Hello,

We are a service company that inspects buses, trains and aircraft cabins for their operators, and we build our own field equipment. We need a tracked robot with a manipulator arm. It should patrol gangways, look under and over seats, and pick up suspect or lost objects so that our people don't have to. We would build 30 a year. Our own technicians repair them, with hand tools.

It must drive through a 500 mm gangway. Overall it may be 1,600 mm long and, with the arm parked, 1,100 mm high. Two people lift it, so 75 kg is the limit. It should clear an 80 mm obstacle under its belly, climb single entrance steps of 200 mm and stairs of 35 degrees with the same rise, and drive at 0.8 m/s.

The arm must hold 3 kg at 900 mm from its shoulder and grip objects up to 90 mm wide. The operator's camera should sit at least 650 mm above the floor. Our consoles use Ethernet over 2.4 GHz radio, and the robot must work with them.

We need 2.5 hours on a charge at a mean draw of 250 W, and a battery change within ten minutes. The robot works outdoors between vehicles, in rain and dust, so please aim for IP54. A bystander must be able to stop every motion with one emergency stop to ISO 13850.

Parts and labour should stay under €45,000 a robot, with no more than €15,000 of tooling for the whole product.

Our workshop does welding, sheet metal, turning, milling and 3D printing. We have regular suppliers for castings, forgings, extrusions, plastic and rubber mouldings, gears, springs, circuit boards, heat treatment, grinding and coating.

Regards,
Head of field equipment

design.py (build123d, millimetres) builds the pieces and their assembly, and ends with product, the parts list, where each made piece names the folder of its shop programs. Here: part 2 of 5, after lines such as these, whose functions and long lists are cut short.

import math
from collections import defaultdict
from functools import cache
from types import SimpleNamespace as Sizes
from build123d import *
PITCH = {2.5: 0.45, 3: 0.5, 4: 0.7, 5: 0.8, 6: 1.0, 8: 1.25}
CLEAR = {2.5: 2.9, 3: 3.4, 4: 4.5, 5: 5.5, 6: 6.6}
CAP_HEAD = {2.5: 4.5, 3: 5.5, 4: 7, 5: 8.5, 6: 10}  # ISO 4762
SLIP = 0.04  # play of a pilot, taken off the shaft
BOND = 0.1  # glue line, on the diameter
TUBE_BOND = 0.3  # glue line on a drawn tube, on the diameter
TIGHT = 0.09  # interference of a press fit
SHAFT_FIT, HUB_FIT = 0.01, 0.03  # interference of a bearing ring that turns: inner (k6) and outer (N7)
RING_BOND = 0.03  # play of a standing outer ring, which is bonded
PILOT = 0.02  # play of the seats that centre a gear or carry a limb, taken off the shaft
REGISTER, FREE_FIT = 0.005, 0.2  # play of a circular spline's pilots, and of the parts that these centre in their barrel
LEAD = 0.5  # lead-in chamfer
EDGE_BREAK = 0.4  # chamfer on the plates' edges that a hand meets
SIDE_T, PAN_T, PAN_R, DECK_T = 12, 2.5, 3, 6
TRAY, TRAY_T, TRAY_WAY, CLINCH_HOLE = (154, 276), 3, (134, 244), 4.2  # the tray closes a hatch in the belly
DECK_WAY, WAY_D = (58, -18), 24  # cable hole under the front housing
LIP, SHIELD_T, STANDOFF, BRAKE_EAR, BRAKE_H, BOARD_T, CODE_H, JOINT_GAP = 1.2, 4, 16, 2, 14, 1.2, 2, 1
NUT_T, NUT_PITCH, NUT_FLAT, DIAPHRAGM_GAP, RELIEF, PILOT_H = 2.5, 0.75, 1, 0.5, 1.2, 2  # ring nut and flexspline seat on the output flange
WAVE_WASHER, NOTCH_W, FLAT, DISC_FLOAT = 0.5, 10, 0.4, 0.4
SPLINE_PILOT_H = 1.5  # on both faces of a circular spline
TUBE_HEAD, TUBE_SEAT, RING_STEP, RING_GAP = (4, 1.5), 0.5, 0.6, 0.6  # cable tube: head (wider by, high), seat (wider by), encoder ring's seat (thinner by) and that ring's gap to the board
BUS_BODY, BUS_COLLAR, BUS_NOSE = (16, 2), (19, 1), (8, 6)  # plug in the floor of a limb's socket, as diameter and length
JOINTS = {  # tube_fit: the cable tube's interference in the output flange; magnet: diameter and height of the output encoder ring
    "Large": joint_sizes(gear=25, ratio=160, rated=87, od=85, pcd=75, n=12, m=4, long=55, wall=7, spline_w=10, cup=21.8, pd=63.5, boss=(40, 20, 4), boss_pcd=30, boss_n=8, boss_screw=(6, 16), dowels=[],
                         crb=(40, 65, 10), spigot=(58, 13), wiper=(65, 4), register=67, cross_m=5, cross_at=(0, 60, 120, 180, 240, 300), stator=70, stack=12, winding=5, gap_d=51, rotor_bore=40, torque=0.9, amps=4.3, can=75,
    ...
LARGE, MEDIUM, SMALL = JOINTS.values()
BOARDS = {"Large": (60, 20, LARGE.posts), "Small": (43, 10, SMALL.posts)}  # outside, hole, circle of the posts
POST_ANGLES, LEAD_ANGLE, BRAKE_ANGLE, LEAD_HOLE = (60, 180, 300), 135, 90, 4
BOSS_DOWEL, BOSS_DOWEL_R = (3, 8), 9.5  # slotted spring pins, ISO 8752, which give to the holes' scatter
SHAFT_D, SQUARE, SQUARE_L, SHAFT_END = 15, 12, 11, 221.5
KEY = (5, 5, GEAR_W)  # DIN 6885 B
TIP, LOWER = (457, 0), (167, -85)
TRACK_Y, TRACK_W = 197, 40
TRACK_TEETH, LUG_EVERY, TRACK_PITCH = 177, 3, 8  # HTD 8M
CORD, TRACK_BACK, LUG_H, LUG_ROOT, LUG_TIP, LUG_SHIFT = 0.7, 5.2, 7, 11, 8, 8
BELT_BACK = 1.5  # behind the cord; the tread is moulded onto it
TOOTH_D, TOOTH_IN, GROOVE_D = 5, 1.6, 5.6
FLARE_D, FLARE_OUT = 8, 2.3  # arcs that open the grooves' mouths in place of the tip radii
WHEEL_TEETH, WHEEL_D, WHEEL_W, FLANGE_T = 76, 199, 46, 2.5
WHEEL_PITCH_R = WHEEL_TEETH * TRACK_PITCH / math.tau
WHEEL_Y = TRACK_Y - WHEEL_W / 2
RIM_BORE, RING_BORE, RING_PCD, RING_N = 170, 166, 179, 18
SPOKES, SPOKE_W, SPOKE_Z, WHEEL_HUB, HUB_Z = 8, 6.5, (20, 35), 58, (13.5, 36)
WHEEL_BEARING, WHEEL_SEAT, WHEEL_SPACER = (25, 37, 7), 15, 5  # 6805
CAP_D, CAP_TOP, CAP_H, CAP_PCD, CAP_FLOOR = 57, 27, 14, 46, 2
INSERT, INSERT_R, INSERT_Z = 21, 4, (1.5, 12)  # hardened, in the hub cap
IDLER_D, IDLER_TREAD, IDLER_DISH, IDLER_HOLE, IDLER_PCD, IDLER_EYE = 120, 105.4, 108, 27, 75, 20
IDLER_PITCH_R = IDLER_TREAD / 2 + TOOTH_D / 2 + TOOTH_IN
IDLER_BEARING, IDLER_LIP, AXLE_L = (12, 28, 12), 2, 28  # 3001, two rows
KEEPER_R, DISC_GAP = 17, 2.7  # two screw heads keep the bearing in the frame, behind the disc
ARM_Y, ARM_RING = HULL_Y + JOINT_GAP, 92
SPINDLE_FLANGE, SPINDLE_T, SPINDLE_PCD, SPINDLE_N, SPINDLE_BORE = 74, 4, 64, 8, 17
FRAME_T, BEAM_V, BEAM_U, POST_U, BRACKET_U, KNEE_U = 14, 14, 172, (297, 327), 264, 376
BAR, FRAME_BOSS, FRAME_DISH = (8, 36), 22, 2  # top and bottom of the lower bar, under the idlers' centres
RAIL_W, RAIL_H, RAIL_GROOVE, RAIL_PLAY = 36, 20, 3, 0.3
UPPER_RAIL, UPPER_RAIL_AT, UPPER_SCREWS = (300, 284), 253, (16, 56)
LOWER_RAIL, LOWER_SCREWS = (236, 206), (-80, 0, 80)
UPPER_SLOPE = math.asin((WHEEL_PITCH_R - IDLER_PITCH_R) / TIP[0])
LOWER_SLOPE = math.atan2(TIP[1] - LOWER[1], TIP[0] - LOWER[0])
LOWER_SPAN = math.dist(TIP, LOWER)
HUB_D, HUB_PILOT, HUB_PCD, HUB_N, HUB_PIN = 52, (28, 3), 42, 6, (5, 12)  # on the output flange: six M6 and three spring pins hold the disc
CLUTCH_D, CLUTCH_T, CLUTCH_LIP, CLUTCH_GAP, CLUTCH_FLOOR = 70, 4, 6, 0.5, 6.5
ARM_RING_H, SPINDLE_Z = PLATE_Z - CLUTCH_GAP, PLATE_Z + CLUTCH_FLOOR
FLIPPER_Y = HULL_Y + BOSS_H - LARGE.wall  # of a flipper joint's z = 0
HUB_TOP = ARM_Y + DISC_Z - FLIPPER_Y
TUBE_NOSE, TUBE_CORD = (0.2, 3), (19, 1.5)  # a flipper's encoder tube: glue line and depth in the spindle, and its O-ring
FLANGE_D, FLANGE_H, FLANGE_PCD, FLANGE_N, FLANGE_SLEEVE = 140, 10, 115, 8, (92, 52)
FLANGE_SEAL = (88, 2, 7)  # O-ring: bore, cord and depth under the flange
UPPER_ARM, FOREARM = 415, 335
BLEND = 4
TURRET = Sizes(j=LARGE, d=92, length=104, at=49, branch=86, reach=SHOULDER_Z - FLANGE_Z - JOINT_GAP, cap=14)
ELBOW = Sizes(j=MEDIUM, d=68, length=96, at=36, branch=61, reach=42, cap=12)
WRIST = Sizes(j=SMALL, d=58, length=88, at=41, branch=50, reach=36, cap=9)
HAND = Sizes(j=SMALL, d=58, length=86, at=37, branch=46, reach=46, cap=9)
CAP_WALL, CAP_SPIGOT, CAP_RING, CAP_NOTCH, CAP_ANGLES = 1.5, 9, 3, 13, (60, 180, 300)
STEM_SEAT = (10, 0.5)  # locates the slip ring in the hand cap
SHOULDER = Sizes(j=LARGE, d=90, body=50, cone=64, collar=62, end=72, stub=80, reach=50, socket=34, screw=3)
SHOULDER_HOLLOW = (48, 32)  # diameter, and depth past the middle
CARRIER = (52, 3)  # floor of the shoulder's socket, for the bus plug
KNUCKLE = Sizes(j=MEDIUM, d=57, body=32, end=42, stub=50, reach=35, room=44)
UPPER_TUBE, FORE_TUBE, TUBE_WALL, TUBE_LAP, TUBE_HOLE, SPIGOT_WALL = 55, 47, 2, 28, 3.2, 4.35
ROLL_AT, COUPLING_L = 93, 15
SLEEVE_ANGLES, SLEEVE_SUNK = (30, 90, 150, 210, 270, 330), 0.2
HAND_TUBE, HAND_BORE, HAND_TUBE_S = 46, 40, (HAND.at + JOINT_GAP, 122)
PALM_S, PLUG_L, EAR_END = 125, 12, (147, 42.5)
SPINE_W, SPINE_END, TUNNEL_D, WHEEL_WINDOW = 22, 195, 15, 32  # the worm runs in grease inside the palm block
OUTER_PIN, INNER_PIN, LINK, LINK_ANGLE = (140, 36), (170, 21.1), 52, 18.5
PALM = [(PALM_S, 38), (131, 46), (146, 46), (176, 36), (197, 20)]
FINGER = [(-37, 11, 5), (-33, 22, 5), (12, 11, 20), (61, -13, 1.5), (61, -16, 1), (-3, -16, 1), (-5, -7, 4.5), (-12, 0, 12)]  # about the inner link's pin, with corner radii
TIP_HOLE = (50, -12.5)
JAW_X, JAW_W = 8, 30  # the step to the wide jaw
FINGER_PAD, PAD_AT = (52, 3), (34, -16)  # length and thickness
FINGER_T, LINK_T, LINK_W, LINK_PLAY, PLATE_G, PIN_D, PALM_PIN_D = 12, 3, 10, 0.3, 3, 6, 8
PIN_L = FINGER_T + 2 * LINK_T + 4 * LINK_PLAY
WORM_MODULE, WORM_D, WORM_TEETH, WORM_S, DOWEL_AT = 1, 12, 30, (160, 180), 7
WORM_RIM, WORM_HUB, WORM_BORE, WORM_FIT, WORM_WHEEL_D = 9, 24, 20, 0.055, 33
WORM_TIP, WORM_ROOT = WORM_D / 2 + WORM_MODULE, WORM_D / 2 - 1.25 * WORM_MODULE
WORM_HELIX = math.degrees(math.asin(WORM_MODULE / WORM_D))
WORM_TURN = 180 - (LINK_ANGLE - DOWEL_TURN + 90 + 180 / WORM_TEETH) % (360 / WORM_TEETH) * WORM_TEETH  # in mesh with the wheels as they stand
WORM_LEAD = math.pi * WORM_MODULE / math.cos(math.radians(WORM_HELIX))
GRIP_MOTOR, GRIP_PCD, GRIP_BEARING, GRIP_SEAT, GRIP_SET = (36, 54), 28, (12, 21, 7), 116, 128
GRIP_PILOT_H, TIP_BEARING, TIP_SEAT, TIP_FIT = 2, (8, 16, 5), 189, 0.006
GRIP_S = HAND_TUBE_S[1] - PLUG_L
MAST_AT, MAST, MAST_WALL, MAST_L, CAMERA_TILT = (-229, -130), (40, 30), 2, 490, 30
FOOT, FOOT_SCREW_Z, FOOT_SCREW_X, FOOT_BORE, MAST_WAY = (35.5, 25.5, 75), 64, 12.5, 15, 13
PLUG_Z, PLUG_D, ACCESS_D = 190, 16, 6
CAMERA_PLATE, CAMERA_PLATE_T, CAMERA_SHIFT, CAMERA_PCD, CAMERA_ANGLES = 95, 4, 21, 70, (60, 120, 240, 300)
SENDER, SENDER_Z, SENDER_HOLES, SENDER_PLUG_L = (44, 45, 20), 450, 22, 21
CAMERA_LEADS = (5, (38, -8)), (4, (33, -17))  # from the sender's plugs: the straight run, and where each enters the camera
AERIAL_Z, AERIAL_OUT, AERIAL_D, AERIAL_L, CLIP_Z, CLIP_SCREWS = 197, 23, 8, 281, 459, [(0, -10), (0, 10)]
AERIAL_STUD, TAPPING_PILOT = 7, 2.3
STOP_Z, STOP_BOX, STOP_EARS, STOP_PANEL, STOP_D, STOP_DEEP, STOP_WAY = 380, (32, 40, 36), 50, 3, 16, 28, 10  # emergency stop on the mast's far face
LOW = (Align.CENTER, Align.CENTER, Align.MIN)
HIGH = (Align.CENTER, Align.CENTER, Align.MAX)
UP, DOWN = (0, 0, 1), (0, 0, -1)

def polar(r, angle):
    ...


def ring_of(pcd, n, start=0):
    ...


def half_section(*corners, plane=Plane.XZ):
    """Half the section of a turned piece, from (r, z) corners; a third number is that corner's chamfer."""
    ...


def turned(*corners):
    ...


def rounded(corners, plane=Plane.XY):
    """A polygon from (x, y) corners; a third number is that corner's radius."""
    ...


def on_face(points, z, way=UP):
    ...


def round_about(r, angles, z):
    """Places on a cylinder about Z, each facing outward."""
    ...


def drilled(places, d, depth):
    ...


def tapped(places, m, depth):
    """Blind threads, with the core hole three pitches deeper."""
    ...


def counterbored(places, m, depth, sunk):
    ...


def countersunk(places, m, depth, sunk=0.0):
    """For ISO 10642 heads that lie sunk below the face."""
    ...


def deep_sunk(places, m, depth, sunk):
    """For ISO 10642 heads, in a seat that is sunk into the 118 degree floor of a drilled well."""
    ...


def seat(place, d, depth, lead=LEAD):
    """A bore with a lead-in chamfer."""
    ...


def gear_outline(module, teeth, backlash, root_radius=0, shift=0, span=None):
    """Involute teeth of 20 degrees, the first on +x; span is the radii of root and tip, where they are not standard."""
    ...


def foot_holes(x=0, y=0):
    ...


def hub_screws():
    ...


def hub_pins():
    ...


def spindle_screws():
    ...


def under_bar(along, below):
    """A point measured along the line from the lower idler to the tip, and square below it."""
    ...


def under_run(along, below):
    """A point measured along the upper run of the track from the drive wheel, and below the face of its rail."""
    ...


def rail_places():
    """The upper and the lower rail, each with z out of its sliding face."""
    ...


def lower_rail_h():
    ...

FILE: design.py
@cache
def make_flipper_frame():
    """z = 0 is the middle plane of the track."""
    bar_top = lambda u: (u, LOWER[1] + (u - LOWER[0]) * math.tan(LOWER_SLOPE) - BAR[0] / math.cos(LOWER_SLOPE))
    top = lambda u, below=0: under_run((u - under_run(0, RAIL_H - RAIL_GROOVE + below)[0]) / math.cos(UPPER_SLOPE), RAIL_H - RAIL_GROOVE + below)
    upper, lower = rail_places()
    with BuildPart() as frame:
        with BuildSketch() as outline:
            add(rounded([under_bar(0, BAR[0]), under_bar(-18, BAR[0]), (*under_bar(-6, BAR[1]), 12), (*under_bar(LOWER_SPAN + 6, BAR[1]), 12), under_bar(LOWER_SPAN + 18, BAR[0]), (*bar_top(KNEE_U), 14), (POST_U[1], BEAM_V + 4, 6), (*top(POST_U[1]), 2),
                         (*top(BRACKET_U), 2), (*top(BRACKET_U, 12), 2), (*top(POST_U[0], 12), 8), (POST_U[0], BEAM_V, 5.5), (BEAM_U, BEAM_V, 2), (BEAM_U, -BEAM_V, 2), (POST_U[0], -BEAM_V, 12), (*bar_top(POST_U[0]), 8)]))
            with Locations(TIP, LOWER):
                Circle(FRAME_BOSS)
            fillet([outline.vertices().sort_by_distance((*under_bar(a, BAR[0]), 0))[0] for a in (FRAME_BOSS, LOWER_SPAN - FRAME_BOSS)], 6)
            fillet([outline.vertices().sort_by_distance((*under_bar(a, 2 * BAR[0]), 0))[0] for a in (-15, LOWER_SPAN + 15)], 12)
        extrude(amount=FRAME_T / 2, both=True)
        chamfer(frame.edges().filter_by(Plane.XY), EDGE_BREAK)
        dish = [(POST_U[0] + 9, BEAM_V - 2, 5.5), (POST_U[0] + 9, bar_top(POST_U[0] + 9)[1] - 8, 5.5), (KNEE_U - 2, bar_top(KNEE_U - 2)[1] - 8, 5.5), (POST_U[1] - 4, BEAM_V - 2, 5.5)]
        for z in (-FRAME_T / 2, FRAME_T / 2 - FRAME_DISH):
            extrude(rounded(dish, Plane.XY.offset(z)), FRAME_DISH, dir=UP, mode=Mode.SUBTRACT)
        for place in on_face([TIP, LOWER], FRAME_T / 2):
            seat(place, IDLER_BEARING[1] + RING_BOND, FRAME_T - IDLER_LIP)
            drilled([place], IDLER_BEARING[1] - 4, FRAME_T)
            tapped([place * p for p in on_face(ring_of(2 * KEEPER_R, 2), 0)], 4, 9)
        drilled(on_face([under_bar(LOWER_SPAN / 2 + a, BAR[1] - 8) for a in (-68, 68)] + [top(POST_U[1] - 7, 9)], FRAME_T / 2), 4.5, FRAME_T)
        tapped([upper * Pos(x, 0, RAIL_GROOVE - RAIL_H) for x in UPPER_SCREWS], 4, 8)
        tapped([lower * Pos(x, 0, RAIL_GROOVE - lower_rail_h()) for x in LOWER_SCREWS], 4, 8)
    return frame.part


def rail(lengths, height, screws):
    face, back = lengths[0] / 2, lengths[1] / 2
    with BuildPart() as strip:
        extrude(rounded([(-face, 0), (-face, -3), (-back, -height), (back, -height), (face, -3), (face, 0)], Plane.XZ), RAIL_W / 2, both=True)
        with Locations((0, 0, -height)):  # groove over the frame's edge
            Box(lengths[0], FRAME_T + 0.2, RAIL_GROOVE, align=LOW, mode=Mode.SUBTRACT)
        counterbored(on_face([(x, 0) for x in screws], 0), 4, height, height - RAIL_GROOVE - 10)
    return strip.part


@cache
def make_upper_rail():
    return rail(UPPER_RAIL, RAIL_H, UPPER_SCREWS)


@cache
def make_lower_rail():
    return rail(LOWER_RAIL, lower_rail_h(), LOWER_SCREWS)


@cache
def make_idler_disc():
    """z = 0 is the boss that bears on the frame's bearing."""
    h = (WHEEL_W - FRAME_T) / 2
    with BuildPart() as disc:
        revolve(half_section((6, 0, LEAD), (7.6, 0), (7.6, DISC_GAP), (IDLER_TREAD / 2, DISC_GAP, LEAD), (IDLER_TREAD / 2, h - FLANGE_T), (IDLER_D / 2, h - FLANGE_T, LEAD), (IDLER_D / 2, h, 1), (IDLER_DISH / 2, h),
                             (IDLER_DISH / 2, h - 1), (IDLER_EYE / 2, h - 1, 1), (IDLER_EYE / 2, h - 5), (CLEAR[6] / 2, h - 5), (CLEAR[6] / 2, 7.5), (6, 7.5)), Axis.Z)
        for place in on_face(ring_of(IDLER_PCD, 6, 30), h - 1):
            seat(place, IDLER_HOLE, h, 0.8)
    return disc.part


@cache
def make_idler_axle():
    r, collar = 5.99, -FRAME_T / 2
    with BuildPart() as axle:
        revolve(half_section((0, -AXLE_L / 2), (r, -AXLE_L / 2, LEAD), (r, collar), (7.6, collar), (7.6, collar + IDLER_LIP), (r, collar + IDLER_LIP), (r, AXLE_L / 2, LEAD), (0, AXLE_L / 2)), Axis.Z)
        tapped(on_face([(0, 0)], AXLE_L / 2) + on_face([(0, 0)], -AXLE_L / 2, DOWN), 6, 8)
    return axle.part


@cache
def make_drive_wheel():
    """z = 0 is the inner flange; the grooves take HTD 8M teeth."""
    top, tips = WHEEL_W - FLANGE_T, WHEEL_PITCH_R - CORD
    with BuildPart() as wheel:
        revolve(half_section((RIM_BORE / 2, 0), (WHEEL_D / 2, 0), (WHEEL_D / 2, FLANGE_T), (tips, FLANGE_T), (tips, top), (RIM_BORE / 2, top), (RIM_BORE / 2, SPOKE_Z[1]), (WHEEL_HUB / 2, SPOKE_Z[1]), (WHEEL_HUB / 2, HUB_Z[1]),
                             (0, HUB_Z[1]), (0, HUB_Z[0]), (WHEEL_HUB / 2 - 2, HUB_Z[0]), (WHEEL_HUB / 2 - 2, SPOKE_Z[0]), (RIM_BORE / 2, SPOKE_Z[0])), Axis.Z)
        with BuildSketch() as windows:
            Circle(RIM_BORE / 2 - 1)
            Circle(WHEEL_HUB / 2 + 2, mode=Mode.SUBTRACT)
            with PolarLocations(0, SPOKES // 2, angular_range=180):
                Rectangle(RIM_BORE, SPOKE_W, mode=Mode.SUBTRACT)
            fillet(windows.vertices(), 5.5)
        extrude(amount=top, mode=Mode.SUBTRACT)
        drilled(on_face(ring_of(2 * (WHEEL_PITCH_R - TOOTH_IN), WHEEL_TEETH), top), GROOVE_D, top - FLANGE_T)
        drilled(on_face(ring_of(2 * (tips + FLARE_OUT), WHEEL_TEETH), top), FLARE_D, top - FLANGE_T)
        seat(Location((0, 0, HUB_Z[1])), WHEEL_BEARING[1] - HUB_FIT, HUB_Z[1] - WHEEL_SEAT)
        drilled([Location((0, 0, top))], WHEEL_BEARING[1] - 3, top)
        tapped(on_face(ring_of(RING_PCD, RING_N, 10), top), 3, 7)
        tapped(on_face(ring_of(CAP_PCD, 3), HUB_Z[1]), 5, 10)
    return wheel.part


@cache
def make_rim_ring():
    with BuildPart() as ring:
        with BuildSketch():
            Circle(WHEEL_D / 2)
            Circle(RING_BORE / 2, mode=Mode.SUBTRACT)
            with Locations(*ring_of(RING_PCD, RING_N, 10)):
                Circle(CLEAR[3] / 2, mode=Mode.SUBTRACT)
        extrude(amount=FLANGE_T)
    return ring.part


@cache
def make_hub_cap():
    """z = 0 lies on the wheel's hub; the pilot clamps the bearings' outer rings."""
    pilot = (WHEEL_BEARING[1] - HUB_FIT - SLIP) / 2
    with BuildPart() as cap:
        revolve(half_section((0, 2), (pilot - 1.6, 2), (pilot - 1.6, -2), (pilot, -2, 0.3), (pilot, 0), (CAP_D / 2, 0), (CAP_D / 2, 4), (CAP_TOP / 2, CAP_H), (0, CAP_H)), Axis.Z)
        with BuildSketch():
            RectangleRounded(INSERT, INSERT, INSERT_R)
        extrude(amount=INSERT_Z[1], mode=Mode.SUBTRACT)
        counterbored(on_face(ring_of(CAP_PCD, 3), CAP_H), 5, CAP_H, CAP_H - CAP_FLOOR)
    return cap.part


@cache
def make_drive_insert():
    with BuildPart() as insert:
        with BuildSketch():
            RectangleRounded(INSERT - SLIP, INSERT - SLIP, INSERT_R)
            RectangleRounded(SQUARE, SQUARE, 1.5, mode=Mode.SUBTRACT)
        extrude(amount=INSERT_Z[1] - INSERT_Z[0])
    return insert.part


@cache
def make_spindle():
    """z = 0 lies in the clutch's pressure plate, which centres its flange."""
    r, shoulder, rim = WHEEL_BEARING[0] / 2, WHEEL_Y + WHEEL_SEAT - ARM_Y - SPINDLE_Z, (SPINDLE_FLANGE - SLIP) / 2
    clip, nose = shoulder + 2 * WHEEL_BEARING[2] + WHEEL_SPACER, (LARGE.head - BOND + TUBE_NOSE[0]) / 2
    with BuildPart() as spindle:
        revolve(half_section((SPINDLE_BORE / 2, TUBE_NOSE[1]), (nose, TUBE_NOSE[1]), (nose, 0, LEAD), (rim, 0, LEAD), (rim, SPINDLE_T), (r + 1.8, SPINDLE_T), (r + 1.8, shoulder), (r, shoulder),
                             (r, clip), (11.95, clip), (11.95, clip + 1.3), (r, clip + 1.3), (r, clip + 3, LEAD), (SPINDLE_BORE / 2, clip + 3)), Axis.Z)
        drilled(on_face(spindle_screws(), SPINDLE_T), CLEAR[4], SPINDLE_T)
    return spindle.part


@cache
def make_wheel_spacer():
    with BuildPart() as spacer:
        Cylinder(WHEEL_BEARING[1] / 2 - 0.1, WHEEL_SPACER, align=LOW)
        Hole(WHEEL_BEARING[1] / 2 - 2)
    return spacer.part


def track_line(out):
    """The track's cord line round its three wheels, from the back of the drive wheel, moved outward."""
    wheels = [(Vector(0, 0), WHEEL_PITCH_R + out), (Vector(LOWER), IDLER_PITCH_R + out), (Vector(TIP), IDLER_PITCH_R + out)]
    normals = [(b - a).normalized().rotate(Axis.Z, -math.degrees(math.acos((ra - rb) / (b - a).length))) for (a, ra), (b, rb) in zip(wheels, wheels[1:] + wheels[:1])]
    back, edges = Vector(-1, 0), []
    for (centre, r), start, end in zip(wheels + wheels[:1], [back] + normals, normals + [back]):
        if edges:
            edges.append(Edge.make_line(edges[-1] @ 1, centre + start * r))
        edges.append(Edge.make_three_point_arc(centre + start * r, centre + (start + end).normalized() * r, centre + end * r))
    return edges


def along_track(count, shift=0):
    """Evenly spaced places on the cord line, each with y pointing inward."""
    edges, places = track_line(0), []
    total = sum(e.length for e in edges)
    for k in range(count):
        s = total * k / count + shift
        for edge in edges:
            if s <= edge.length:
                places.append(Plane(edge @ (s / edge.length), x_dir=edge % (s / edge.length), z_dir=UP).location)
                break
            s -= edge.length
    return places


@cache
def make_track_belt():
    """Toothed belt HTD 8M, whose cord lies on the pitch line."""
    with BuildPart() as belt:
        with BuildSketch():
            add(Face(Wire(track_line(BELT_BACK))))
            add(Face(Wire(track_line(-CORD))), mode=Mode.SUBTRACT)
            with Locations(*[p * Pos(0, TOOTH_IN) for p in along_track(TRACK_TEETH)]):
                Circle(TOOTH_D / 2)
                Rectangle(TOOTH_D, TOOTH_IN, align=(Align.CENTER, Align.MAX))
        extrude(amount=TRACK_W / 2, both=True)
    return belt.part


@cache
def make_track():
    # The tread is cured onto the belt's back on a round toothed mandrel; it and its mould are drawn as it runs
    with BuildPart() as track:
        with BuildSketch():
            add(Face(Wire(track_line(TRACK_BACK))))
            add(Face(Wire(track_line(BELT_BACK))), mode=Mode.SUBTRACT)
            with Locations(*along_track(TRACK_TEETH // LUG_EVERY, LUG_SHIFT)):
                Polygon((-LUG_ROOT / 2, 1 - TRACK_BACK), (-LUG_TIP / 2, -TRACK_BACK - LUG_H), (LUG_TIP / 2, -TRACK_BACK - LUG_H), (LUG_ROOT / 2, 1 - TRACK_BACK), align=None)
        extrude(amount=TRACK_W / 2, both=True)
    return track.part


# ======== Hollow joint
def bolt_circle(j):
    return ring_of(j.pcd, j.n, 180 / j.n)


def dowel_points(j):
    return [polar(BOSS_DOWEL_R, a) for a in j.dowels]


def post_points(pcd):
    return [polar(pcd / 2, a) for a in POST_ANGLES]


@cache
def make_gear_housing(size):
    j = JOINTS[size]
    r, bearing, lip, room = (j.od - PILOT) / 2, (j.crb[1] + RING_BOND) / 2, j.pitch / 2 + 1.5, j.pd / 2 + 1
    register, floor = j.register / 2, j.spline_z + SPLINE_PILOT_H + 0.5  # takes the circular spline's front pilot
    with BuildPart() as housing:
        revolve(half_section((bearing, 0, 0.3), (r, 0, LEAD), (r, j.spline_z, 0.3), (register, j.spline_z, 0.3), (register, floor), (room, floor), (room, -j.crb[2] - LIP), (lip, -j.crb[2] - LIP), (lip, -j.crb[2]),
                             (bearing, -j.crb[2])), Axis.Z)
        drilled(on_face(bolt_circle(j), 0), CLEAR[j.m], -j.spline_z)
    return housing.part


def flange_body(j, *front):
    """The hub carries the roller bearing and the ring nut, and on its end the flexspline's boss, which a pilot centres. The output seal runs on the rim, whose hard anodising is polished, not masked."""
    r, hub, bore, collar = (j.spigot[0] - PILOT) / 2, j.crb[0] / 2, (j.tube[0] + TUBE_SEAT) / 2, j.pitch / 2 - 1.5
    pilot, nut, neck, journal = (j.boss[1] - PILOT) / 2, -j.crb[2], hub - 0.55, hub + SHAFT_FIT / 2
    edge = max(LEAD, hub - j.boss[0] / 2)  # the face stays inside the boss, clear of the diaphragm
    revolve(half_section((bore, j.boss_z - PILOT_H), (pilot, j.boss_z - PILOT_H, 0.3), (pilot, j.boss_z), (hub, j.boss_z, edge), (hub, nut), (neck, nut), (neck, nut + RELIEF), (journal, nut + RELIEF), (journal, 0),
                         (collar, 0), (collar, 0.5), (r, 0.5), *front, (j.head / 2, j.head_z), (bore, j.head_z)), Axis.Z)
    tapped(on_face(ring_of(j.boss_pcd, j.boss_n), j.boss_z, DOWN), j.boss_screw[0], j.boss_screw[1] - j.boss[2] + 1.6)


@cache
def make_output_flange(size):
    j = JOINTS[size]
    r, recess, floor = (j.spigot[0] - PILOT) / 2, max(BUS_COLLAR[0], j.head) / 2 + 1, j.top - BUS_COLLAR[1] - 0.2
    with BuildPart() as flange:
        flange_body(j, (r, j.top, 0.8), (recess, j.top), (recess, floor), (j.head / 2, floor, LEAD))
        tapped(round_about(r, j.cross_at, j.cross), j.cross_m, 2 * j.cross_m - 0.5)
        if j.dowels:
            drilled(on_face(dowel_points(j), j.boss_z, DOWN), BOSS_DOWEL[0], BOSS_DOWEL[1] - j.boss[2] + 0.2)
            drilled(on_face(dowel_points(j), j.boss_z, DOWN), BOSS_DOWEL[0] - 0.2, BOSS_DOWEL[1] - j.boss[2] + 2)
    return flange.part


@cache
def make_flipper_output_flange():
    j, pilot, top = LARGE, (HUB_PILOT[0] - PILOT) / 2, HUB_TOP + HUB_PILOT[1]
    with BuildPart() as flange:
        flange_body(j, ((j.spigot[0] - PILOT) / 2, j.wall + JOINT_GAP / 2, LEAD), (HUB_D / 2, j.wall + JOINT_GAP / 2), (HUB_D / 2, HUB_TOP), (pilot, HUB_TOP), (pilot, top, 0.3), (j.head / 2, top, 1))
        tapped(on_face(hub_screws(), HUB_TOP), 6, 9.6)
        drilled(on_face(hub_pins(), HUB_TOP), HUB_PIN[0], HUB_PIN[1] - CLUTCH_T + 0.5)
    return flange.part


@cache
def make_clamp_ring(size):
    """Ring nut that clamps the roller bearing's inner ring; it is set with thread lock."""
    j = JOINTS[size]
    d = j.pitch - 3
    with BuildPart() as ring:
        with BuildSketch():
            Circle(d / 2)
            Rectangle(d - 2 * NUT_FLAT, d + 1, mode=Mode.INTERSECT)
            Circle(j.crb[0] / 2, mode=Mode.SUBTRACT)
        extrude(amount=NUT_T)
    return ring.part


def tube(d, bore, z0, z1):
    with BuildPart() as length:
        with Locations((0, 0, z0)):
            Cylinder(d / 2, z1 - z0, align=LOW)
            Cylinder(bore / 2, z1 - z0, align=LOW, mode=Mode.SUBTRACT)
    return length.part


def tube_body(j, play, *head):
    """The ground journal of the rotor's bush and lip seal, between the seat in the output flange and the shoulder for the encoder ring."""
    r, bore, seat_r, ring = j.tube[0] / 2, j.tube[1] / 2, (j.tube[0] + TUBE_SEAT - play) / 2, (j.tube[0] - RING_STEP) / 2
    shoulder, seat_z = j.tube_end + j.magnet[1], j.boss_z - PILOT_H
    revolve(half_section((bore, j.tube_end), (ring, j.tube_end, 0.2), (ring, shoulder), (r - 0.1, shoulder), (r, shoulder + 0.4), (r, seat_z), (seat_r, seat_z + 1), (seat_r, j.head_z),
                         ((j.head - BOND) / 2, j.head_z), *head), Axis.Z)


@cache
def make_cable_tube(size):
    """Pressed into the output flange up to its head."""
    j = JOINTS[size]
    with BuildPart() as pipe:
        tube_body(j, -j.tube_fit, ((j.head - BOND) / 2, j.wall), (j.tube[1] / 2, j.wall))
    return pipe.part


def tube_cord_z():
    return (LARGE.head_z + HUB_TOP) / 2


@cache
def make_flipper_encoder_tube():
    """Free in the output flange and bonded into the spindle, so that the encoder reads the flipper itself, also after its clutch has slipped."""
    j, cord = LARGE, TUBE_CORD[1]
    r, root, low, high, top = (j.head - BOND) / 2, j.head / 2 - 0.8 * cord, tube_cord_z() - 1, tube_cord_z() + 1, ARM_Y + SPINDLE_Z + TUBE_NOSE[1] - 0.5 - FLIPPER_Y
    with BuildPart() as pipe:
        tube_body(j, SLIP, (r, low), (root, low), (root, high), (r, high), (r, top, LEAD), (j.tube[1] / 2, top))
    return pipe.part

@cache
def make_motor_housing(size):
    j = JOINTS[size]
    r, can, stator, bearing, coil = (j.od - FREE_FIT) / 2, j.can / 2, j.stator / 2 + 0.025, j.bearing[1] / 2, j.stator / 2 - 1
    with BuildPart() as housing:
        revolve(half_section((j.register / 2, j.rim_z, 0.3), (r, j.rim_z, 0.3), (r, j.stack_z), (can, j.stack_z), (can, j.brake_z), (j.stator / 2 + 0.5, j.brake_z, 0.3), (j.stator / 2 + 0.5, j.shield_z), (stator, j.shield_z), (stator, j.stack_z),
                             (coil, j.stack_z), (coil, j.front_z), (bearing, j.front_z, 0.3), (bearing, j.front_z + j.bearing[2]), (bearing - 1.5, j.front_z + j.bearing[2]), (bearing - 1.5, j.motor_z - 0.6), (j.register / 2, j.motor_z - 0.6)), Axis.Z)
        tapped(on_face(bolt_circle(j), j.rim_z), j.m, j.long - (j.wall - j.sunk - j.rim_z) + 1.5 * PITCH[j.m])
        with Locations((can + 0.1 + NOTCH_W / 2, 0, j.rim_z)):  # way for the bus cable
            Cylinder(NOTCH_W / 2, j.rim_z - j.stack_z, align=HIGH, mode=Mode.SUBTRACT)
    return housing.part


def hub_spans(j):
    """The flats that drive the wave generator and the brake disc."""
    return (j.motor_z + 0.3, j.spline_z), (j.shaft_end, j.brake_z - 1)


@cache
def make_rotor_shaft(size):
    j = JOINTS[size]
    r, bore, rotor = (j.bearing[0] + SHAFT_FIT) / 2, j.shaft_bore / 2, j.rotor_bore / 2 - 0.015
    hub, collar, rear = j.hub, j.bearing[0] / 2 + 1.3, j.rear_z + j.bearing[2]
    with BuildPart() as shaft:
        revolve(half_section((bore, j.spline_z), (hub, j.spline_z, 0.2), (hub, j.motor_z + 0.3), (r, j.motor_z + 0.3), (r, j.front_z), (collar, j.front_z), (collar, j.front_z - 1), (rotor + 1, j.front_z - 1), (rotor + 1, j.stack_z),
                             (rotor, j.stack_z), (rotor, j.stack_end, 0.3), (collar, j.stack_end), (collar, rear), (r, rear), (r, j.brake_z - 1), (hub, j.brake_z - 1), (hub, j.shaft_end, 0.2), (bore, j.shaft_end)), Axis.Z)
        for low, high in hub_spans(j):
            with Locations((hub - FLAT, 0, low)):
                Box(FLAT, 2 * hub, high - low, align=(Align.MIN, Align.CENTER, Align.MIN), mode=Mode.SUBTRACT)
    return shaft.part


def lead_point(j):
    return polar(j.stator / 2 - 3.5, LEAD_ANGLE)


@cache
def make_end_shield(size):
    j = JOINTS[size]
    r, bearing, front = (j.stator + 1 + TIGHT) / 2, j.bearing[1] / 2, j.rear_z + j.bearing[2]
    with BuildPart() as shield:
        revolve(half_section((bearing, front, 0.3), (bearing + 2.3, front), (bearing + 2.3, j.shield_z), (r, j.shield_z, 0.3), (r, j.brake_z), (bearing - 1.5, j.brake_z), (bearing - 1.5, j.brake_z + LIP), (bearing, j.brake_z + LIP)), Axis.Z)
        drilled(on_face(post_points(j.posts), j.shield_z), 2.5, SHIELD_T)
        drilled(on_face([lead_point(j)], j.shield_z), LEAD_HOLE, SHIELD_T)
    return shield.part


@cache
def make_joint_board(size):
    d, hole, posts = BOARDS[size]
    with BuildPart() as board:
        with BuildSketch():
            Circle(d / 2)
            Circle(hole / 2, mode=Mode.SUBTRACT)
            with Locations(*post_points(posts)):
                Circle(1.35, mode=Mode.SUBTRACT)
        extrude(amount=BOARD_T)
    return board.part


# ======== Arm
def front_wall(j, depth):
    """Seat of a joint: its bore from behind, the hole for the output flange with the seat of its seal, and the screws that draw it up."""
    seat(on_face([(0, 0)], -depth, DOWN)[0], j.od, depth)
    seat(on_face([(0, 0)], 0, DOWN)[0], j.spigot[0] + 0.5, j.wall)
    seat(Location((0, 0, j.wall)), j.wiper[0], j.wall - j.seal_z, 0.3)
    counterbored(on_face(bolt_circle(j), j.wall), j.m, j.wall, j.sunk)


def cross_places(mouth, j, d, angles=None):
    """Screws round a socket whose mouth faces along its z."""
    return [mouth * p for p in round_about(d / 2, angles or j.cross_at, -j.spigot[1] / 2)]


def cross_sunk(j, d):
    """The heads sit just above the flange, so that the screws bear in shear."""
    return (d - j.spigot[0]) / 2 - 0.62 * j.cross_m - 1.5


def socket(mouth, j, d, angles=None):
    """Takes a joint's output flange, which radial screws hold."""
    seat(mouth, *j.spigot)
    deep_sunk(cross_places(mouth, j, d, angles), j.cross_m, (d - j.spigot[0]) / 2 + 1, cross_sunk(j, d))


def socket_floor(mouth, j):
    return mouth * Pos(0, 0, -j.spigot[1])


def branch_end(t, further=0):
    return Plane((t.reach + further, 0, t.j.wall - t.at), x_dir=UP, z_dir=(1, 0, 0)).location


def cap_places(t, d):
    return round_about(d / 2, CAP_ANGLES, t.j.wall - t.length + CAP_SPIGOT / 2 + 0.5)


def branched_skin(t):
    """Barrel round a joint, with its branch along +x."""
    with BuildPart() as skin:
        with Locations((0, 0, t.j.wall)):
            Cylinder(t.d / 2, t.length, rotation=(0, 0, 180), align=HIGH)
        with Locations(branch_end(t)):
            Cylinder(t.branch / 2, t.reach, align=HIGH)
        fillet([e for e in skin.edges() if e.geom_type not in (GeomType.LINE, GeomType.CIRCLE)], BLEND)
    return skin.part


def cap_sunk(t):
    return (t.d - t.j.od) / 2 - 3


def barrel_inside(t):
    front_wall(t.j, t.length - t.j.wall)
    countersunk(cap_places(t, t.d), 3, (t.d - t.j.od) / 2 + 0.5, cap_sunk(t))


def cable_slot(t):
    """From the middle of the branch to the notch in the joint's motor housing."""
    z0, z1 = t.j.wall - t.at, t.j.motor_z - 4
    with BuildSketch(Plane.YZ) as slot:
        with Locations((0, (z0 + z1) / 2)):
            SlotCenterToCenter(z0 - z1, NOTCH_W + 1, rotation=90)
    return slot.sketch


def tube_screw_places(end, d):
    return [end * p for p in round_about(d / 2, (0, 180), TUBE_LAP - 8)]


def tube_spigot(t, d, floor):
    """The spigot that an arm tube is bonded and screwed to."""
    r = d / 2 - TUBE_WALL - TUBE_BOND / 2
    revolve(half_section((0, 0), (r, 0), (r, TUBE_LAP, LEAD), (0, TUBE_LAP), plane=Plane(branch_end(t) * Rot(90, 0, 0))), Axis(branch_end(t)))
    drilled([branch_end(t, TUBE_LAP)], 2 * (r - SPIGOT_WALL), TUBE_LAP + t.reach - floor)
    drilled(tube_screw_places(branch_end(t), 2 * r), 3, 5)


@cache
def make_arm_flange():
    j, (sleeve, length) = LARGE, FLANGE_SLEEVE
    foot, r, (_, cord, under) = j.wall - FLANGE_H, (sleeve - SLIP) / 2, FLANGE_SEAL
    root, high, low = sleeve / 2 - 0.8 * cord, foot - under + 0.7 * cord, foot - under - 0.7 * cord
    with BuildPart() as flange:
        revolve(half_section((0, j.wall), (FLANGE_D / 2, j.wall, 1), (FLANGE_D / 2, foot), (r, foot), (r, high), (root, high), (root, low), (r, low), (r, foot - length, LEAD), (0, foot - length)), Axis.Z)
        front_wall(j, length - foot)
        counterbored(on_face(ring_of(FLANGE_PCD, FLANGE_N, 180 / FLANGE_N), j.wall), 6, FLANGE_H, 6.3)
    return flange.part


@cache
def make_turret():
    with BuildPart() as turret:
        add(branched_skin(TURRET))
        barrel_inside(TURRET)
        socket(branch_end(TURRET), LARGE, TURRET.branch)
        drilled([socket_floor(branch_end(TURRET), LARGE)], BUS_BODY[0], BUS_BODY[1] + 0.5)
        extrude(cable_slot(TURRET), TURRET.reach, mode=Mode.SUBTRACT)
    return turret.part


@cache
def make_elbow_housing():
    with BuildPart() as housing:
        add(branched_skin(ELBOW))
        tube_spigot(ELBOW, UPPER_TUBE, ELBOW.d / 2 + 1)
        barrel_inside(ELBOW)
        extrude(cable_slot(ELBOW), ELBOW.reach, mode=Mode.SUBTRACT)
    return housing.part


@cache
def make_wrist_housing():
    with BuildPart() as housing:
        add(branched_skin(WRIST))
        tube_spigot(WRIST, FORE_TUBE, WRIST.d / 2 + 1)
        barrel_inside(WRIST)
        extrude(cable_slot(WRIST), WRIST.reach, mode=Mode.SUBTRACT)
    return housing.part


@cache
def make_hand_housing():
    with BuildPart() as housing:
        add(branched_skin(HAND))
        barrel_inside(HAND)
        socket(branch_end(HAND), SMALL, HAND.branch)
        drilled([socket_floor(branch_end(HAND), SMALL)], BUS_BODY[0], BUS_BODY[1] + 0.5)
        extrude(cable_slot(HAND), HAND.reach, mode=Mode.SUBTRACT)
    return housing.part


def cap_notch(t):
    return t.j.od / 2 + 1 - NOTCH_W / 2, 0


def barrel_cap(t):
    """In the coordinates of the joint that it closes."""
    z, r = t.j.wall - t.length, (t.j.od - SLIP) / 2
    inside, edge = r - CAP_RING, t.d / 16
    with BuildPart() as cap:
        revolve(half_section((0, z - t.cap), (t.d / 2, z - t.cap, edge), (t.d / 2, z), (r, z), (r, z + CAP_SPIGOT, LEAD), (inside, z + CAP_SPIGOT), (inside, z - t.cap + CAP_WALL), (0, z - t.cap + CAP_WALL)), Axis.Z)
        drilled(cap_places(t, 2 * r), 3, CAP_RING + 0.6)
        drilled(on_face([cap_notch(t)], z + CAP_SPIGOT), NOTCH_W, CAP_NOTCH)  # way for the bus cable
    return cap.part


@cache
def make_turret_cap():
    return barrel_cap(TURRET)


@cache
def make_elbow_cap():
    return barrel_cap(ELBOW)


@cache
def make_wrist_cap():
    return barrel_cap(WRIST)


@cache
def make_hand_cap():
    with BuildPart() as cap:
        add(barrel_cap(HAND))
        drilled(on_face([(0, 0)], SMALL.wall - HAND.length - HAND.cap + CAP_WALL), *STEM_SEAT)
    return cap.part


def capsule(k, *corners):
    """A round-ended body along +x about the joint's axis, with a stub up that axis."""
    with BuildSketch() as section:
        with BuildLine():
            CenterArc((0, 0), k.d / 2, 90, 90)
            Polyline((0, k.d / 2), *corners, (-k.d / 2, 0))
        make_face()
    revolve(section.sketch, Axis.X)
    Cylinder(k.stub / 2, k.reach, rotation=(0, 0, 180), align=LOW)


def capsule_end(x):
    return Plane((x, 0, 0), x_dir=UP, z_dir=(1, 0, 0)).location


def stub_edges(part, k):
    return [e for e in part.edges() if all(abs(math.hypot((e @ u).X, (e @ u).Y) - k.stub / 2) < 0.01 and (e @ u).Z < k.reach - 1 for u in (0, 0.3, 1))]


@cache
def shoulder_skin():
    k = SHOULDER
    with BuildPart() as skin:
        capsule(k, (k.body, k.d / 2), (k.cone, k.collar / 2), (k.end, k.collar / 2), (k.end, 0))
        fillet(stub_edges(skin, k) + [e for e in skin.edges().filter_by(GeomType.CIRCLE) if abs(e.arc_center.X - k.cone) < 0.01], BLEND)
    return skin.part


def collar_places(d):
    """Two screws in the shoulder's collar, whose tips clock and keep the bonded tube."""
    return [capsule_end(SHOULDER.end) * p for p in round_about(d / 2, (90, 270), -SHOULDER.screw)]


@cache
def make_shoulder():
    k = SHOULDER
    with BuildPart() as shoulder:
        add(shoulder_skin())
        seat(capsule_end(k.end), UPPER_TUBE + TUBE_BOND, k.socket)
        drilled([capsule_end(k.end)], 50, k.end)
        drilled(collar_places(k.collar), 3, 5)
        socket(Location((0, 0, k.reach)), LARGE, k.stub, LARGE.cross_at[1:])
        drilled([Location((0, 0, k.reach))], SHOULDER_HOLLOW[0], k.reach + SHOULDER_HOLLOW[1])
        drilled([socket_floor(Location((0, 0, k.reach)), LARGE)], CARRIER[0], CARRIER[1] + BOND)
    return shoulder.part


@cache
def make_plug_carrier():
    return tube(CARRIER[0] - TUBE_BOND, BUS_BODY[0], 0, CARRIER[1])


@cache
def knuckle_skin():
    k, r = KNUCKLE, (SMALL.od - SLIP) / 2
    with BuildPart() as skin:
        capsule(k, (k.body, k.d / 2), (k.body, r), (k.end - LEAD, r), (k.end, r - LEAD), (k.end, 0))
        fillet(stub_edges(skin, k), BLEND)
    return skin.part


@cache
def make_knuckle():
    k, r = KNUCKLE, (SMALL.od - SLIP) / 2
    with BuildPart() as knuckle:
        add(knuckle_skin())
        drilled([capsule_end(k.end)], k.room, k.end + 9)
        drilled([capsule_end(k.end) * p for p in round_about(r, SLEEVE_ANGLES, (k.body - k.end) / 2)], 3, 4.6)
        socket(Location((0, 0, k.reach)), MEDIUM, k.stub)
        drilled([Location((0, 0, k.reach))], BUS_BODY[0], k.reach)
    return knuckle.part


def sleeve_places():
    return round_about(KNUCKLE.d / 2, SLEEVE_ANGLES, SMALL.wall - ROLL_AT + (KNUCKLE.body + KNUCKLE.end) / 2)


@cache
def make_roll_sleeve():
    j, length = SMALL, ROLL_AT - KNUCKLE.body
    with BuildPart() as sleeve:
        revolve(half_section((0, j.wall), (KNUCKLE.d / 2, j.wall, 1), (KNUCKLE.d / 2, j.wall - length), (0, j.wall - length)), Axis.Z)
        front_wall(j, length - j.wall)
        countersunk(sleeve_places(), 3, 4, SLEEVE_SUNK)
    return sleeve.part


@cache
def make_roll_coupling():
    """z = 0 is the socket's mouth."""
    r = FORE_TUBE / 2 - TUBE_WALL - TUBE_BOND / 2
    with BuildPart() as coupling:
        revolve(half_section((BUS_BODY[0] / 2, 0), (FORE_TUBE / 2, 0), (FORE_TUBE / 2, COUPLING_L), (r, COUPLING_L), (r, COUPLING_L + TUBE_LAP, LEAD), (r - SPIGOT_WALL, COUPLING_L + TUBE_LAP), (r - SPIGOT_WALL, COUPLING_L + 2),
                             (BUS_BODY[0] / 2, COUPLING_L + 2)), Axis.Z)
        drilled(tube_screw_places(Pos(0, 0, COUPLING_L), 2 * r), 3, 5)
        socket(Rot(180, 0, 0), SMALL, FORE_TUBE)
    return coupling.part


def arm_tube(d, length, angles, from_end):
    """z = 0 is the end on the next housing's spigot; angles and from_end place the screws at the other end."""
    with BuildPart() as arm:
        Cylinder(d / 2, length, align=LOW)
        Hole(d / 2 - TUBE_WALL)
        drilled(tube_screw_places(Location(), d) + round_about(d / 2, angles, length - from_end), TUBE_HOLE, 3)
    return arm.part


@cache
def make_upper_arm_tube():
    return arm_tube(UPPER_TUBE, UPPER_ARM - ELBOW.reach - SHOULDER.end + SHOULDER.socket, (90, 270), SHOULDER.socket - SHOULDER.screw)


@cache
def make_forearm_tube():
    return arm_tube(FORE_TUBE, FOREARM - WRIST.reach - ROLL_AT - JOINT_GAP - COUPLING_L, (0, 180), TUBE_LAP - 8)


# ======== Gripper; the round pieces have s along their z, and t along their x
def palm_screw_places(d):
    return round_about(d / 2, (45, 135, 225, 315), HAND_TUBE_S[1] - PLUG_L / 2)


@cache
def make_hand_tube():
    s0, s1 = HAND_TUBE_S
    floor = s0 + SMALL.spigot[1] + 3
    with BuildPart() as hand:
        revolve(half_section((BUS_BODY[0] / 2, s0), (HAND_TUBE / 2, s0), (HAND_TUBE / 2, s1), (HAND_BORE / 2, s1, LEAD), (HAND_BORE / 2, floor), (BUS_BODY[0] / 2, floor)), Axis.Z)
        socket(Pos(0, 0, s0) * Rot(180, 0, 0), SMALL, HAND_TUBE)
        countersunk(palm_screw_places(HAND_TUBE), 3, 3.5, 0.1)
    return hand.part


@cache
def make_palm_block():
    r, s1 = (HAND_BORE - SLIP) / 2, HAND_TUBE_S[1]
    back, thrust = on_face([(0, 0)], GRIP_S, DOWN)[0], GRIP_SEAT + GRIP_BEARING[2] - GRIP_S
    with BuildPart() as block:
        revolve(half_section((0, GRIP_S), (r, GRIP_S, LEAD), (r, s1), (HAND_TUBE / 2, s1), (HAND_TUBE / 2, PALM_S), (0, PALM_S)), Axis.Z)
        with BuildSketch(Plane.XY.offset(PALM_S)):  # two ears for the outer links
            Rectangle(2 * EAR_END[1], PIN_L)
            with GridLocations(SPINE_W + 48, FINGER_T + 20, 2, 2):
                RectangleRounded(50, 20, 8.5, mode=Mode.SUBTRACT)
        extrude(amount=EAR_END[0] - PALM_S)
        with Locations((0, 0, PALM_S)):  # spine, which houses the worm and its tip bearing
            Box(SPINE_W, PIN_L, SPINE_END - PALM_S, align=LOW)
        with BuildSketch(Plane.YZ):
            with Locations((0, INNER_PIN[0])):
                RectangleRounded(FINGER_T + 0.4, WHEEL_WINDOW, 5.5)
        extrude(amount=SPINE_W, both=True, mode=Mode.SUBTRACT)
        seat(back, GRIP_BEARING[1] + RING_BOND, thrust)
        drilled([back], GRIP_BEARING[1] - 3, thrust + 0.5)
        drilled([Location((0, 0, SPINE_END))], TUNNEL_D, SPINE_END - GRIP_S)
        drilled([Location((0, 0, SPINE_END))], TIP_BEARING[1] + RING_BOND, SPINE_END - TIP_SEAT)
        drilled(round_about(PIN_L / 2, (90,), GRIP_SET), CLEAR[3], 3)  # way for the worm's set screw
        counterbored(on_face(ring_of(GRIP_PCD, 2, 90), PALM_S), 3, PALM_S - GRIP_S, 3.2)
        tapped(palm_screw_places(2 * r), 3, 6)
        drilled([Plane((t * OUTER_PIN[1], FINGER_T / 2, OUTER_PIN[0]), z_dir=(0, 1, 0)).location for t in (-1, 1)], PALM_PIN_D, FINGER_T)
    return block.part


@cache
def make_bearing_spacer():
    """Between the motor's pilot and the outer ring of the worm's thrust bearing."""
    return tube(GRIP_BEARING[1] - 0.1, GRIP_BEARING[1] - 2.4, GRIP_S + GRIP_PILOT_H, GRIP_SEAT)


@cache
def make_palm_plate():
    with BuildPart() as plate:
        extrude(rounded([(s, -t, 6) for s, t in PALM] + [(s, t, 6) for s, t in reversed(PALM)]), PLATE_G)
        drilled(on_face([(s, side * t) for s, t in (OUTER_PIN, INNER_PIN) for side in (-1, 1)], PLATE_G), PIN_D, PLATE_G)
    return plate.part


@cache
def make_finger():
    with BuildPart() as finger:
        extrude(rounded(FINGER), JAW_W / 2, both=True)
        with Locations(*[(JAW_X, 0, side * (FINGER_T + JAW_W) / 2) for side in (-1, 1)]):  # narrow between the links
            Box(LINK, LINK, JAW_W, align=(Align.MAX, Align.CENTER, Align.CENTER), mode=Mode.SUBTRACT)
        drilled(on_face([TIP_HOLE], JAW_W / 2), 3, JAW_W)
        drilled(on_face([(0, 0), (OUTER_PIN[0] - INNER_PIN[0], OUTER_PIN[1] - INNER_PIN[1])], FINGER_T / 2), PIN_D, FINGER_T)
    return finger.part


@cache
def make_finger_pad():
    with BuildPart() as pad:
        with BuildSketch():
            RectangleRounded(FINGER_PAD[0], JAW_W, 1)
        extrude(amount=FINGER_PAD[1])
    return pad.part


def link(dowel):
    with BuildPart() as bar:
        with BuildSketch():
            with Locations((LINK / 2, 0)):
                SlotCenterToCenter(LINK, LINK_W)
            with Locations((0, 0), (LINK, 0)):
                Circle(LINK_W / 2 + 1)
        extrude(amount=LINK_T)
        drilled(on_face([(0, 0)], LINK_T), PALM_PIN_D, LINK_T)
        drilled(on_face([(LINK, 0)], LINK_T), PIN_D, LINK_T)
        if dowel:
            drilled(on_face([(DOWEL_AT, 0)], LINK_T), 3, LINK_T)
    return bar.part


@cache
def make_outer_link():
    return link(False)


@cache
def make_inner_link():
    return link(True)


@cache
def make_link_pin():
    r = (PIN_D - SLIP) / 2
    with BuildPart() as pin:
        revolve(half_section((0, -PIN_L / 2), (r, -PIN_L / 2, 0.2), (r, PIN_L / 2, 0.2), (0, PIN_L / 2)), Axis.Z)
        tapped(on_face([(0, 0)], PIN_L / 2) + on_face([(0, 0)], -PIN_L / 2, DOWN), 4, 6)
    return pin.part


@cache
def make_palm_pin():
    """Its spigots sit in the palm plates' reamed holes, which so hold the worm wheels at their centre distance."""
    r, spigot, shoulder, end = (PALM_PIN_D - SLIP) / 2, (PIN_D - PILOT) / 2, PIN_L / 2, PIN_L / 2 + PLATE_G - 0.2
    with BuildPart() as pin:
        revolve(half_section((0, -end), (spigot, -end, 0.2), (spigot, -shoulder), (r, -shoulder, 0.3), (r, shoulder, 0.3), (spigot, shoulder), (spigot, end, 0.2), (0, end)), Axis.Z)
        tapped(on_face([(0, 0)], end) + on_face([(0, 0)], -end, DOWN), 4, 9)
    return pin.part


@cache
def make_worm_wheel():
    """Throated: toward its faces the teeth follow the worm round."""
    module, sections = WORM_LEAD / math.pi, []
    for z in (-WORM_RIM / 2, 0, WORM_RIM / 2):
        root, tip = (INNER_PIN[1] - math.sqrt((r + 0.25)**2 - z**2) for r in (WORM_TIP, WORM_ROOT))
        twist = math.degrees(z * math.tan(math.radians(WORM_HELIX)) / (module * WORM_TEETH / 2))
        sections.append(Pos(0, 0, z) * Rot(0, 0, twist) * gear_outline(module, WORM_TEETH, 0.16, shift=math.hypot(WORM_D / 2, z) - WORM_D / 2, span=(root, min(tip, WORM_WHEEL_D / 2))))
    with BuildPart() as wheel:
        loft(sections)
        drilled(on_face([(0, 0)], WORM_RIM / 2), WORM_BORE, WORM_RIM)
    return wheel.part


@cache
def make_worm_hub():
    """The wheel is pressed on in a jig, whose pin in the dowel hole and pawl in a tooth gap clock the two."""
    r, end, shoulder = (WORM_BORE + WORM_FIT) / 2, FINGER_T / 2, -WORM_RIM / 2
    with BuildPart() as hub:
        revolve(half_section((PALM_PIN_D / 2, -end), (WORM_HUB / 2, -end), (WORM_HUB / 2, shoulder), (r, shoulder), (r, end, LEAD), (PALM_PIN_D / 2, end)), Axis.Z)
        drilled(on_face([(DOWEL_AT, 0)], end), 3, FINGER_T)
    return hub.part


def worm_blank():
    tip, neck, s0, s1 = WORM_TIP, WORM_ROOT - 0.25, *WORM_S
    r, collar, journal, end = GRIP_BEARING[0] / 2, GRIP_SEAT + GRIP_BEARING[2], (TIP_BEARING[0] + TIP_FIT) / 2, TIP_SEAT + TIP_BEARING[2]
    return turned((0, GRIP_S + 3), (r, GRIP_S + 3, LEAD), (r, GRIP_SEAT - 1.1), (5.75, GRIP_SEAT - 1.1), (5.75, GRIP_SEAT), (r, GRIP_SEAT), (r, collar), (tip, collar), (tip, s0 - 7), (neck, s0 - 7), (neck, s0), (tip, s0), (tip, s1),
                  (journal, s1), (journal, end, LEAD), (0, end))


@cache
def make_worm():
    tip, root = WORM_TIP, WORM_ROOT
    half = lambda radius: WORM_LEAD / 4 + (radius - WORM_D / 2) * math.tan(math.radians(20))
    with BuildPart() as worm:
        add(worm_blank())
        start = INNER_PIN[0] - 4 * WORM_LEAD
        groove = half_section((root, start - half(root)), (tip + 0.2, start - half(tip + 0.2)), (tip + 0.2, start + half(tip + 0.2)), (root, start + half(root)))
        turn = Solid.sweep(groove.face(), Wire([Edge.make_helix(WORM_LEAD, WORM_LEAD, WORM_D / 2, (0, 0, start))]), is_frenet=True)
        for k in range(8):
            add(Pos(0, 0, k * WORM_LEAD) * turn, mode=Mode.SUBTRACT)
        drilled(on_face([(0, 0)], GRIP_S + 3, DOWN), 6, 19)
        drilled(round_about(tip, (90 - WORM_TURN,), GRIP_SET), 3, tip - 2)
    return worm.part


# ======== Mast; z = 0 is the deck
def mast_top():
    return Pos(0, 0, MAST_L) * Rot(0, CAMERA_TILT, 0)


def on_mast(points, side):
    """Places on the near (-1) or far (1) face."""
    return [Plane((x, side * MAST[1] / 2, z), x_dir=(1, 0, 0), z_dir=(0, side, 0)).location for x, z in points]


def sender_places(side):
    return on_mast([(x * SENDER_HOLES / 2, SENDER_Z) for x in (-1, 1)], side)


def stop_place():
    return on_mast([(0, STOP_Z)], 1)[0]


def behind_mast(z):
    return Plane((-MAST[0] / 2, 0, z), x_dir=UP, z_dir=(-1, 0, 0)).location


@cache
def make_mast():
    with BuildPart() as mast:
        with BuildSketch():
            RectangleRounded(*MAST, 2.5)
            RectangleRounded(MAST[0] - 2 * MAST_WALL, MAST[1] - 2 * MAST_WALL, 0.5, mode=Mode.SUBTRACT)
        extrude(amount=MAST_L + MAST[0])
        split(bisect_by=Plane(mast_top()), keep=Keep.BOTTOM)
        drilled(on_mast([(x, FOOT_SCREW_Z) for x, _ in foot_holes()], -1), CLEAR[4], MAST_WALL)
        drilled(on_mast([(0, PLUG_Z)], -1), PLUG_D, MAST_WALL)
        drilled(on_mast([(0, SENDER_Z)], -1), 10, MAST_WALL)
        drilled(sender_places(-1), CLEAR[3], MAST_WALL)
        drilled(sender_places(1), ACCESS_D, MAST_WALL)  # ways for the sender's screws
        drilled([stop_place()], STOP_WAY, MAST_WALL)
        drilled([stop_place() * p for p in on_face(ring_of(STOP_EARS, 2, 90), 0)], TAPPING_PILOT, MAST_WALL)
        drilled([behind_mast(AERIAL_Z)], 8.2, MAST_WALL)
        drilled([behind_mast(CLIP_Z) * p for p in on_face(CLIP_SCREWS, 0)], TAPPING_PILOT, MAST_WALL)
    return mast.part


@cache
def make_mast_foot():
    with BuildPart() as foot:
        Box(*FOOT, align=LOW)
        chamfer(foot.edges().filter_by(Plane.XZ), 1)
        Hole(FOOT_BORE / 2)
        tapped(on_face(foot_holes(), 0, DOWN), 6, 12)
        tapped([p * Pos(0, 0, (FOOT[1] - MAST[1]) / 2) for p in on_mast([(x, FOOT_SCREW_Z) for x, _ in foot_holes()], -1)], 4, 10)
    return foot.part


def camera_holes():
    return [polar(CAMERA_PCD / 2, a) for a in CAMERA_ANGLES]


@cache
def make_camera_plate():
    with BuildPart() as plate:
        with BuildSketch():
            Circle(CAMERA_PLATE / 2)
            with Locations(*camera_holes()):
                Circle(CLEAR[4] / 2, mode=Mode.SUBTRACT)
            with Locations((-CAMERA_SHIFT + 6, 0)):
                Circle(8, mode=Mode.SUBTRACT)
            with Locations(*[gland for _, gland in CAMERA_LEADS]):
                Circle(2.5, mode=Mode.SUBTRACT)
        extrude(amount=CAMERA_PLATE_T)
    return plate.part


@cache
def make_aerial_clip():
    """z = 0 lies on the mast, x points up it."""
    with BuildPart() as clip:
        with BuildSketch(Plane.YZ.offset(-2)):
            with Locations((0, AERIAL_OUT)):
                Circle(AERIAL_D / 2 + 2.5)
            Rectangle(10, AERIAL_OUT, align=(Align.CENTER, Align.MIN))
            with Locations((0, AERIAL_OUT)):
                Circle(AERIAL_D / 2 + 0.2, mode=Mode.SUBTRACT)
        extrude(amount=4)
        Box(7, 27, 2.5, align=LOW)
        drilled(on_face(CLIP_SCREWS, 2.5), CLEAR[3], 2.5)
    return clip.part


@cache
def make_stop_housing():
    """z = 0 lies on the mast."""
    width, height, depth = STOP_BOX
    with BuildPart() as housing:
        with BuildSketch():
            RectangleRounded(width, height, 6)
        extrude(amount=depth)
        fillet(housing.edges().group_by(Axis.Z)[-1], 2)
        with BuildSketch():
            SlotCenterToCenter(STOP_EARS, 10, rotation=90)
        extrude(amount=2.5)
        with BuildSketch():
            RectangleRounded(width - 2 * STOP_PANEL, height - 2 * STOP_PANEL, 3)
        extrude(amount=depth - STOP_PANEL, mode=Mode.SUBTRACT)
        drilled([Location((0, 0, depth))], STOP_D + 0.3, STOP_PANEL)
        drilled(on_face(ring_of(STOP_EARS, 2, 90), 2.5), CLEAR[3], 2.5)
    return housing.part


# ======== Bought parts, modelled to their sizes
BEARINGS = {688: TIP_BEARING, 3001: IDLER_BEARING, 3801: GRIP_BEARING, 6705: LARGE.bearing, 6801: SMALL.bearing, 6802: MEDIUM.bearing, 6805: WHEEL_BEARING}  # all sealed on both sides
SCREWS = {"Cap screw": "ISO4762", "Button screw": "ISO7380", "Countersunk screw": "ISO10642", "Set screw": "ISO4026"}
GROMMETS = {"Lead grommet": (LEAD_HOLE, SHIELD_T, 2.8), "Mast grommet": (MAST_WAY, DECK_T, 11), "Deck grommet": (WAY_D, DECK_T, 20), "Stop grommet": (STOP_WAY, MAST_WALL, 7)}  # hole, wall, bore
CIRCLIPS = {12: (11.5, 1, 3.3), 15: (14.3, 1, 3.6), 25: (23.9, 1.2, 4.4)}  # DIN 471: groove, thickness, lug


@cache
def make_screw(kind, m, length):
    r = m / 2
    head, key = {"Cap screw": ([(CAP_HEAD.get(m, 0) / 2, 0), (CAP_HEAD.get(m, 0) / 2, m, 0.08 * m), (0, m)], 0.8), "Button screw": ([(0.95 * m, 0), (0.95 * m, 0.1 * m), (0.75 * m, 0.36 * m), (0.4 * m, 0.55 * m), (0, 0.55 * m)], 0.62),
                 "Countersunk screw": ([(1.12 * m, 0), (0, 0)], 0.62), "Set screw": ([(0, 0)], 0.5)}[kind]
    with BuildPart() as screw:
        revolve(half_section((0, -length), (r, -length, 0.1 * m), (r, -0.62 * m if kind == "Countersunk screw" else 0), *head), Axis.Z)
        with BuildSketch(Plane.XY.offset(head[-1][1])):
            RegularPolygon(key * r, 6, major_radius=False)
        extrude(amount=-0.4 * m, mode=Mode.SUBTRACT)
    return screw.part


@cache
def make_tapping_screw():
    return turned((0, -6.5), (0.3, -6.5), (1.45, -4.2), (1.45, 0), (2.75, 0), (2.75, 1.4), (1.8, 2.4), (0, 2.4))


@cache
def make_clinch_nut():
    return turned((1.5, -0.9), (CLINCH_HOLE / 2, -0.9), (CLINCH_HOLE / 2, 0), (3.15, 0), (3.15, 1.5), (1.5, 1.5))


@cache
def make_thin_nut():
    with BuildPart() as nut:
        add(make_nut(13, 4, 8))
        revolve(half_section((0, 0), (6.4, 0), (7.6, 0.8), (7.6, 3.2), (6.4, 4), (0, 4)), Axis.Z, mode=Mode.INTERSECT)
    return nut.part


@cache
def make_nut(flats, height, m):
    with BuildPart() as nut:
        with BuildSketch():
            RegularPolygon(flats / 2, 6, major_radius=False)
        extrude(amount=height)
        Hole(m / 2)
    return nut.part


@cache
def make_standoff(flats, height, m, stud):
    r, undercut = m / 2, 1.5 * PITCH[m]
    with BuildPart() as standoff:
        revolve(half_section((0, 0), (0.59 * flats, 0, 0.08 * flats), (0.59 * flats, height, 0.08 * flats), (0, height)), Axis.Z)
        with BuildSketch():
            RegularPolygon(flats / 2, 6, major_radius=False, rotation=30)
        extrude(amount=height, mode=Mode.INTERSECT)
        drilled([Location((0, 0, height))], m, 2 * m)
        revolve(half_section((0, 0), (r - 0.65 * PITCH[m], 0), (r - 0.65 * PITCH[m], -undercut), (r, -undercut), (r, -stud, 0.6 * PITCH[m]), (0, -stud)), Axis.Z)
    return standoff.part


@cache
def make_bearing_ring(number, ring):
    d, outside, width = BEARINGS[number]
    split_d = d + 0.32 * (outside - d)
    return tube(split_d, d, 0, width) if ring == "inner" else turned((split_d / 2 + 0.2, 0), (outside / 2, 0, 0.3), (outside / 2, width, 0.3), (split_d / 2 + 0.2, width))


@cache
def make_circlip(d):
    groove, t, lug = CIRCLIPS[d]
    with BuildPart() as clip:
        with BuildSketch():
            with Locations((0, 0.12 * lug)):
                Circle(groove / 2 + 0.5 * lug)
            with Locations(polar(groove / 2 + lug / 2, -90 - 330 / d), polar(groove / 2 + lug / 2, -90 + 330 / d)):
                Circle(0.47 * lug)
                Circle(0.8, mode=Mode.SUBTRACT)
            Circle(groove / 2, mode=Mode.SUBTRACT)
            Rectangle(2.4, d, align=(Align.CENTER, Align.MAX), mode=Mode.SUBTRACT)
        extrude(amount=t)
    return clip.part


@cache
def make_key():
    with BuildPart() as key:
        Box(KEY[2], *KEY[:2], align=LOW)
    return key.part


@cache
def make_spring_pin(d, length):
    r, bore = (d + TIGHT) / 2, 0.3 * d
    with BuildPart() as pin:
        revolve(half_section((bore, 0), (r, 0, 0.3), (r, length, 0.3), (bore, length)), Axis.Z)
        Box(d, 0.3, length, align=(Align.MIN, Align.CENTER, Align.MIN), mode=Mode.SUBTRACT)
    return pin.part


@cache
def make_dowel(d, length):
    return turned((0, 0), (d / 2, 0, 0.2), (d / 2, length, 0.2), (0, length))
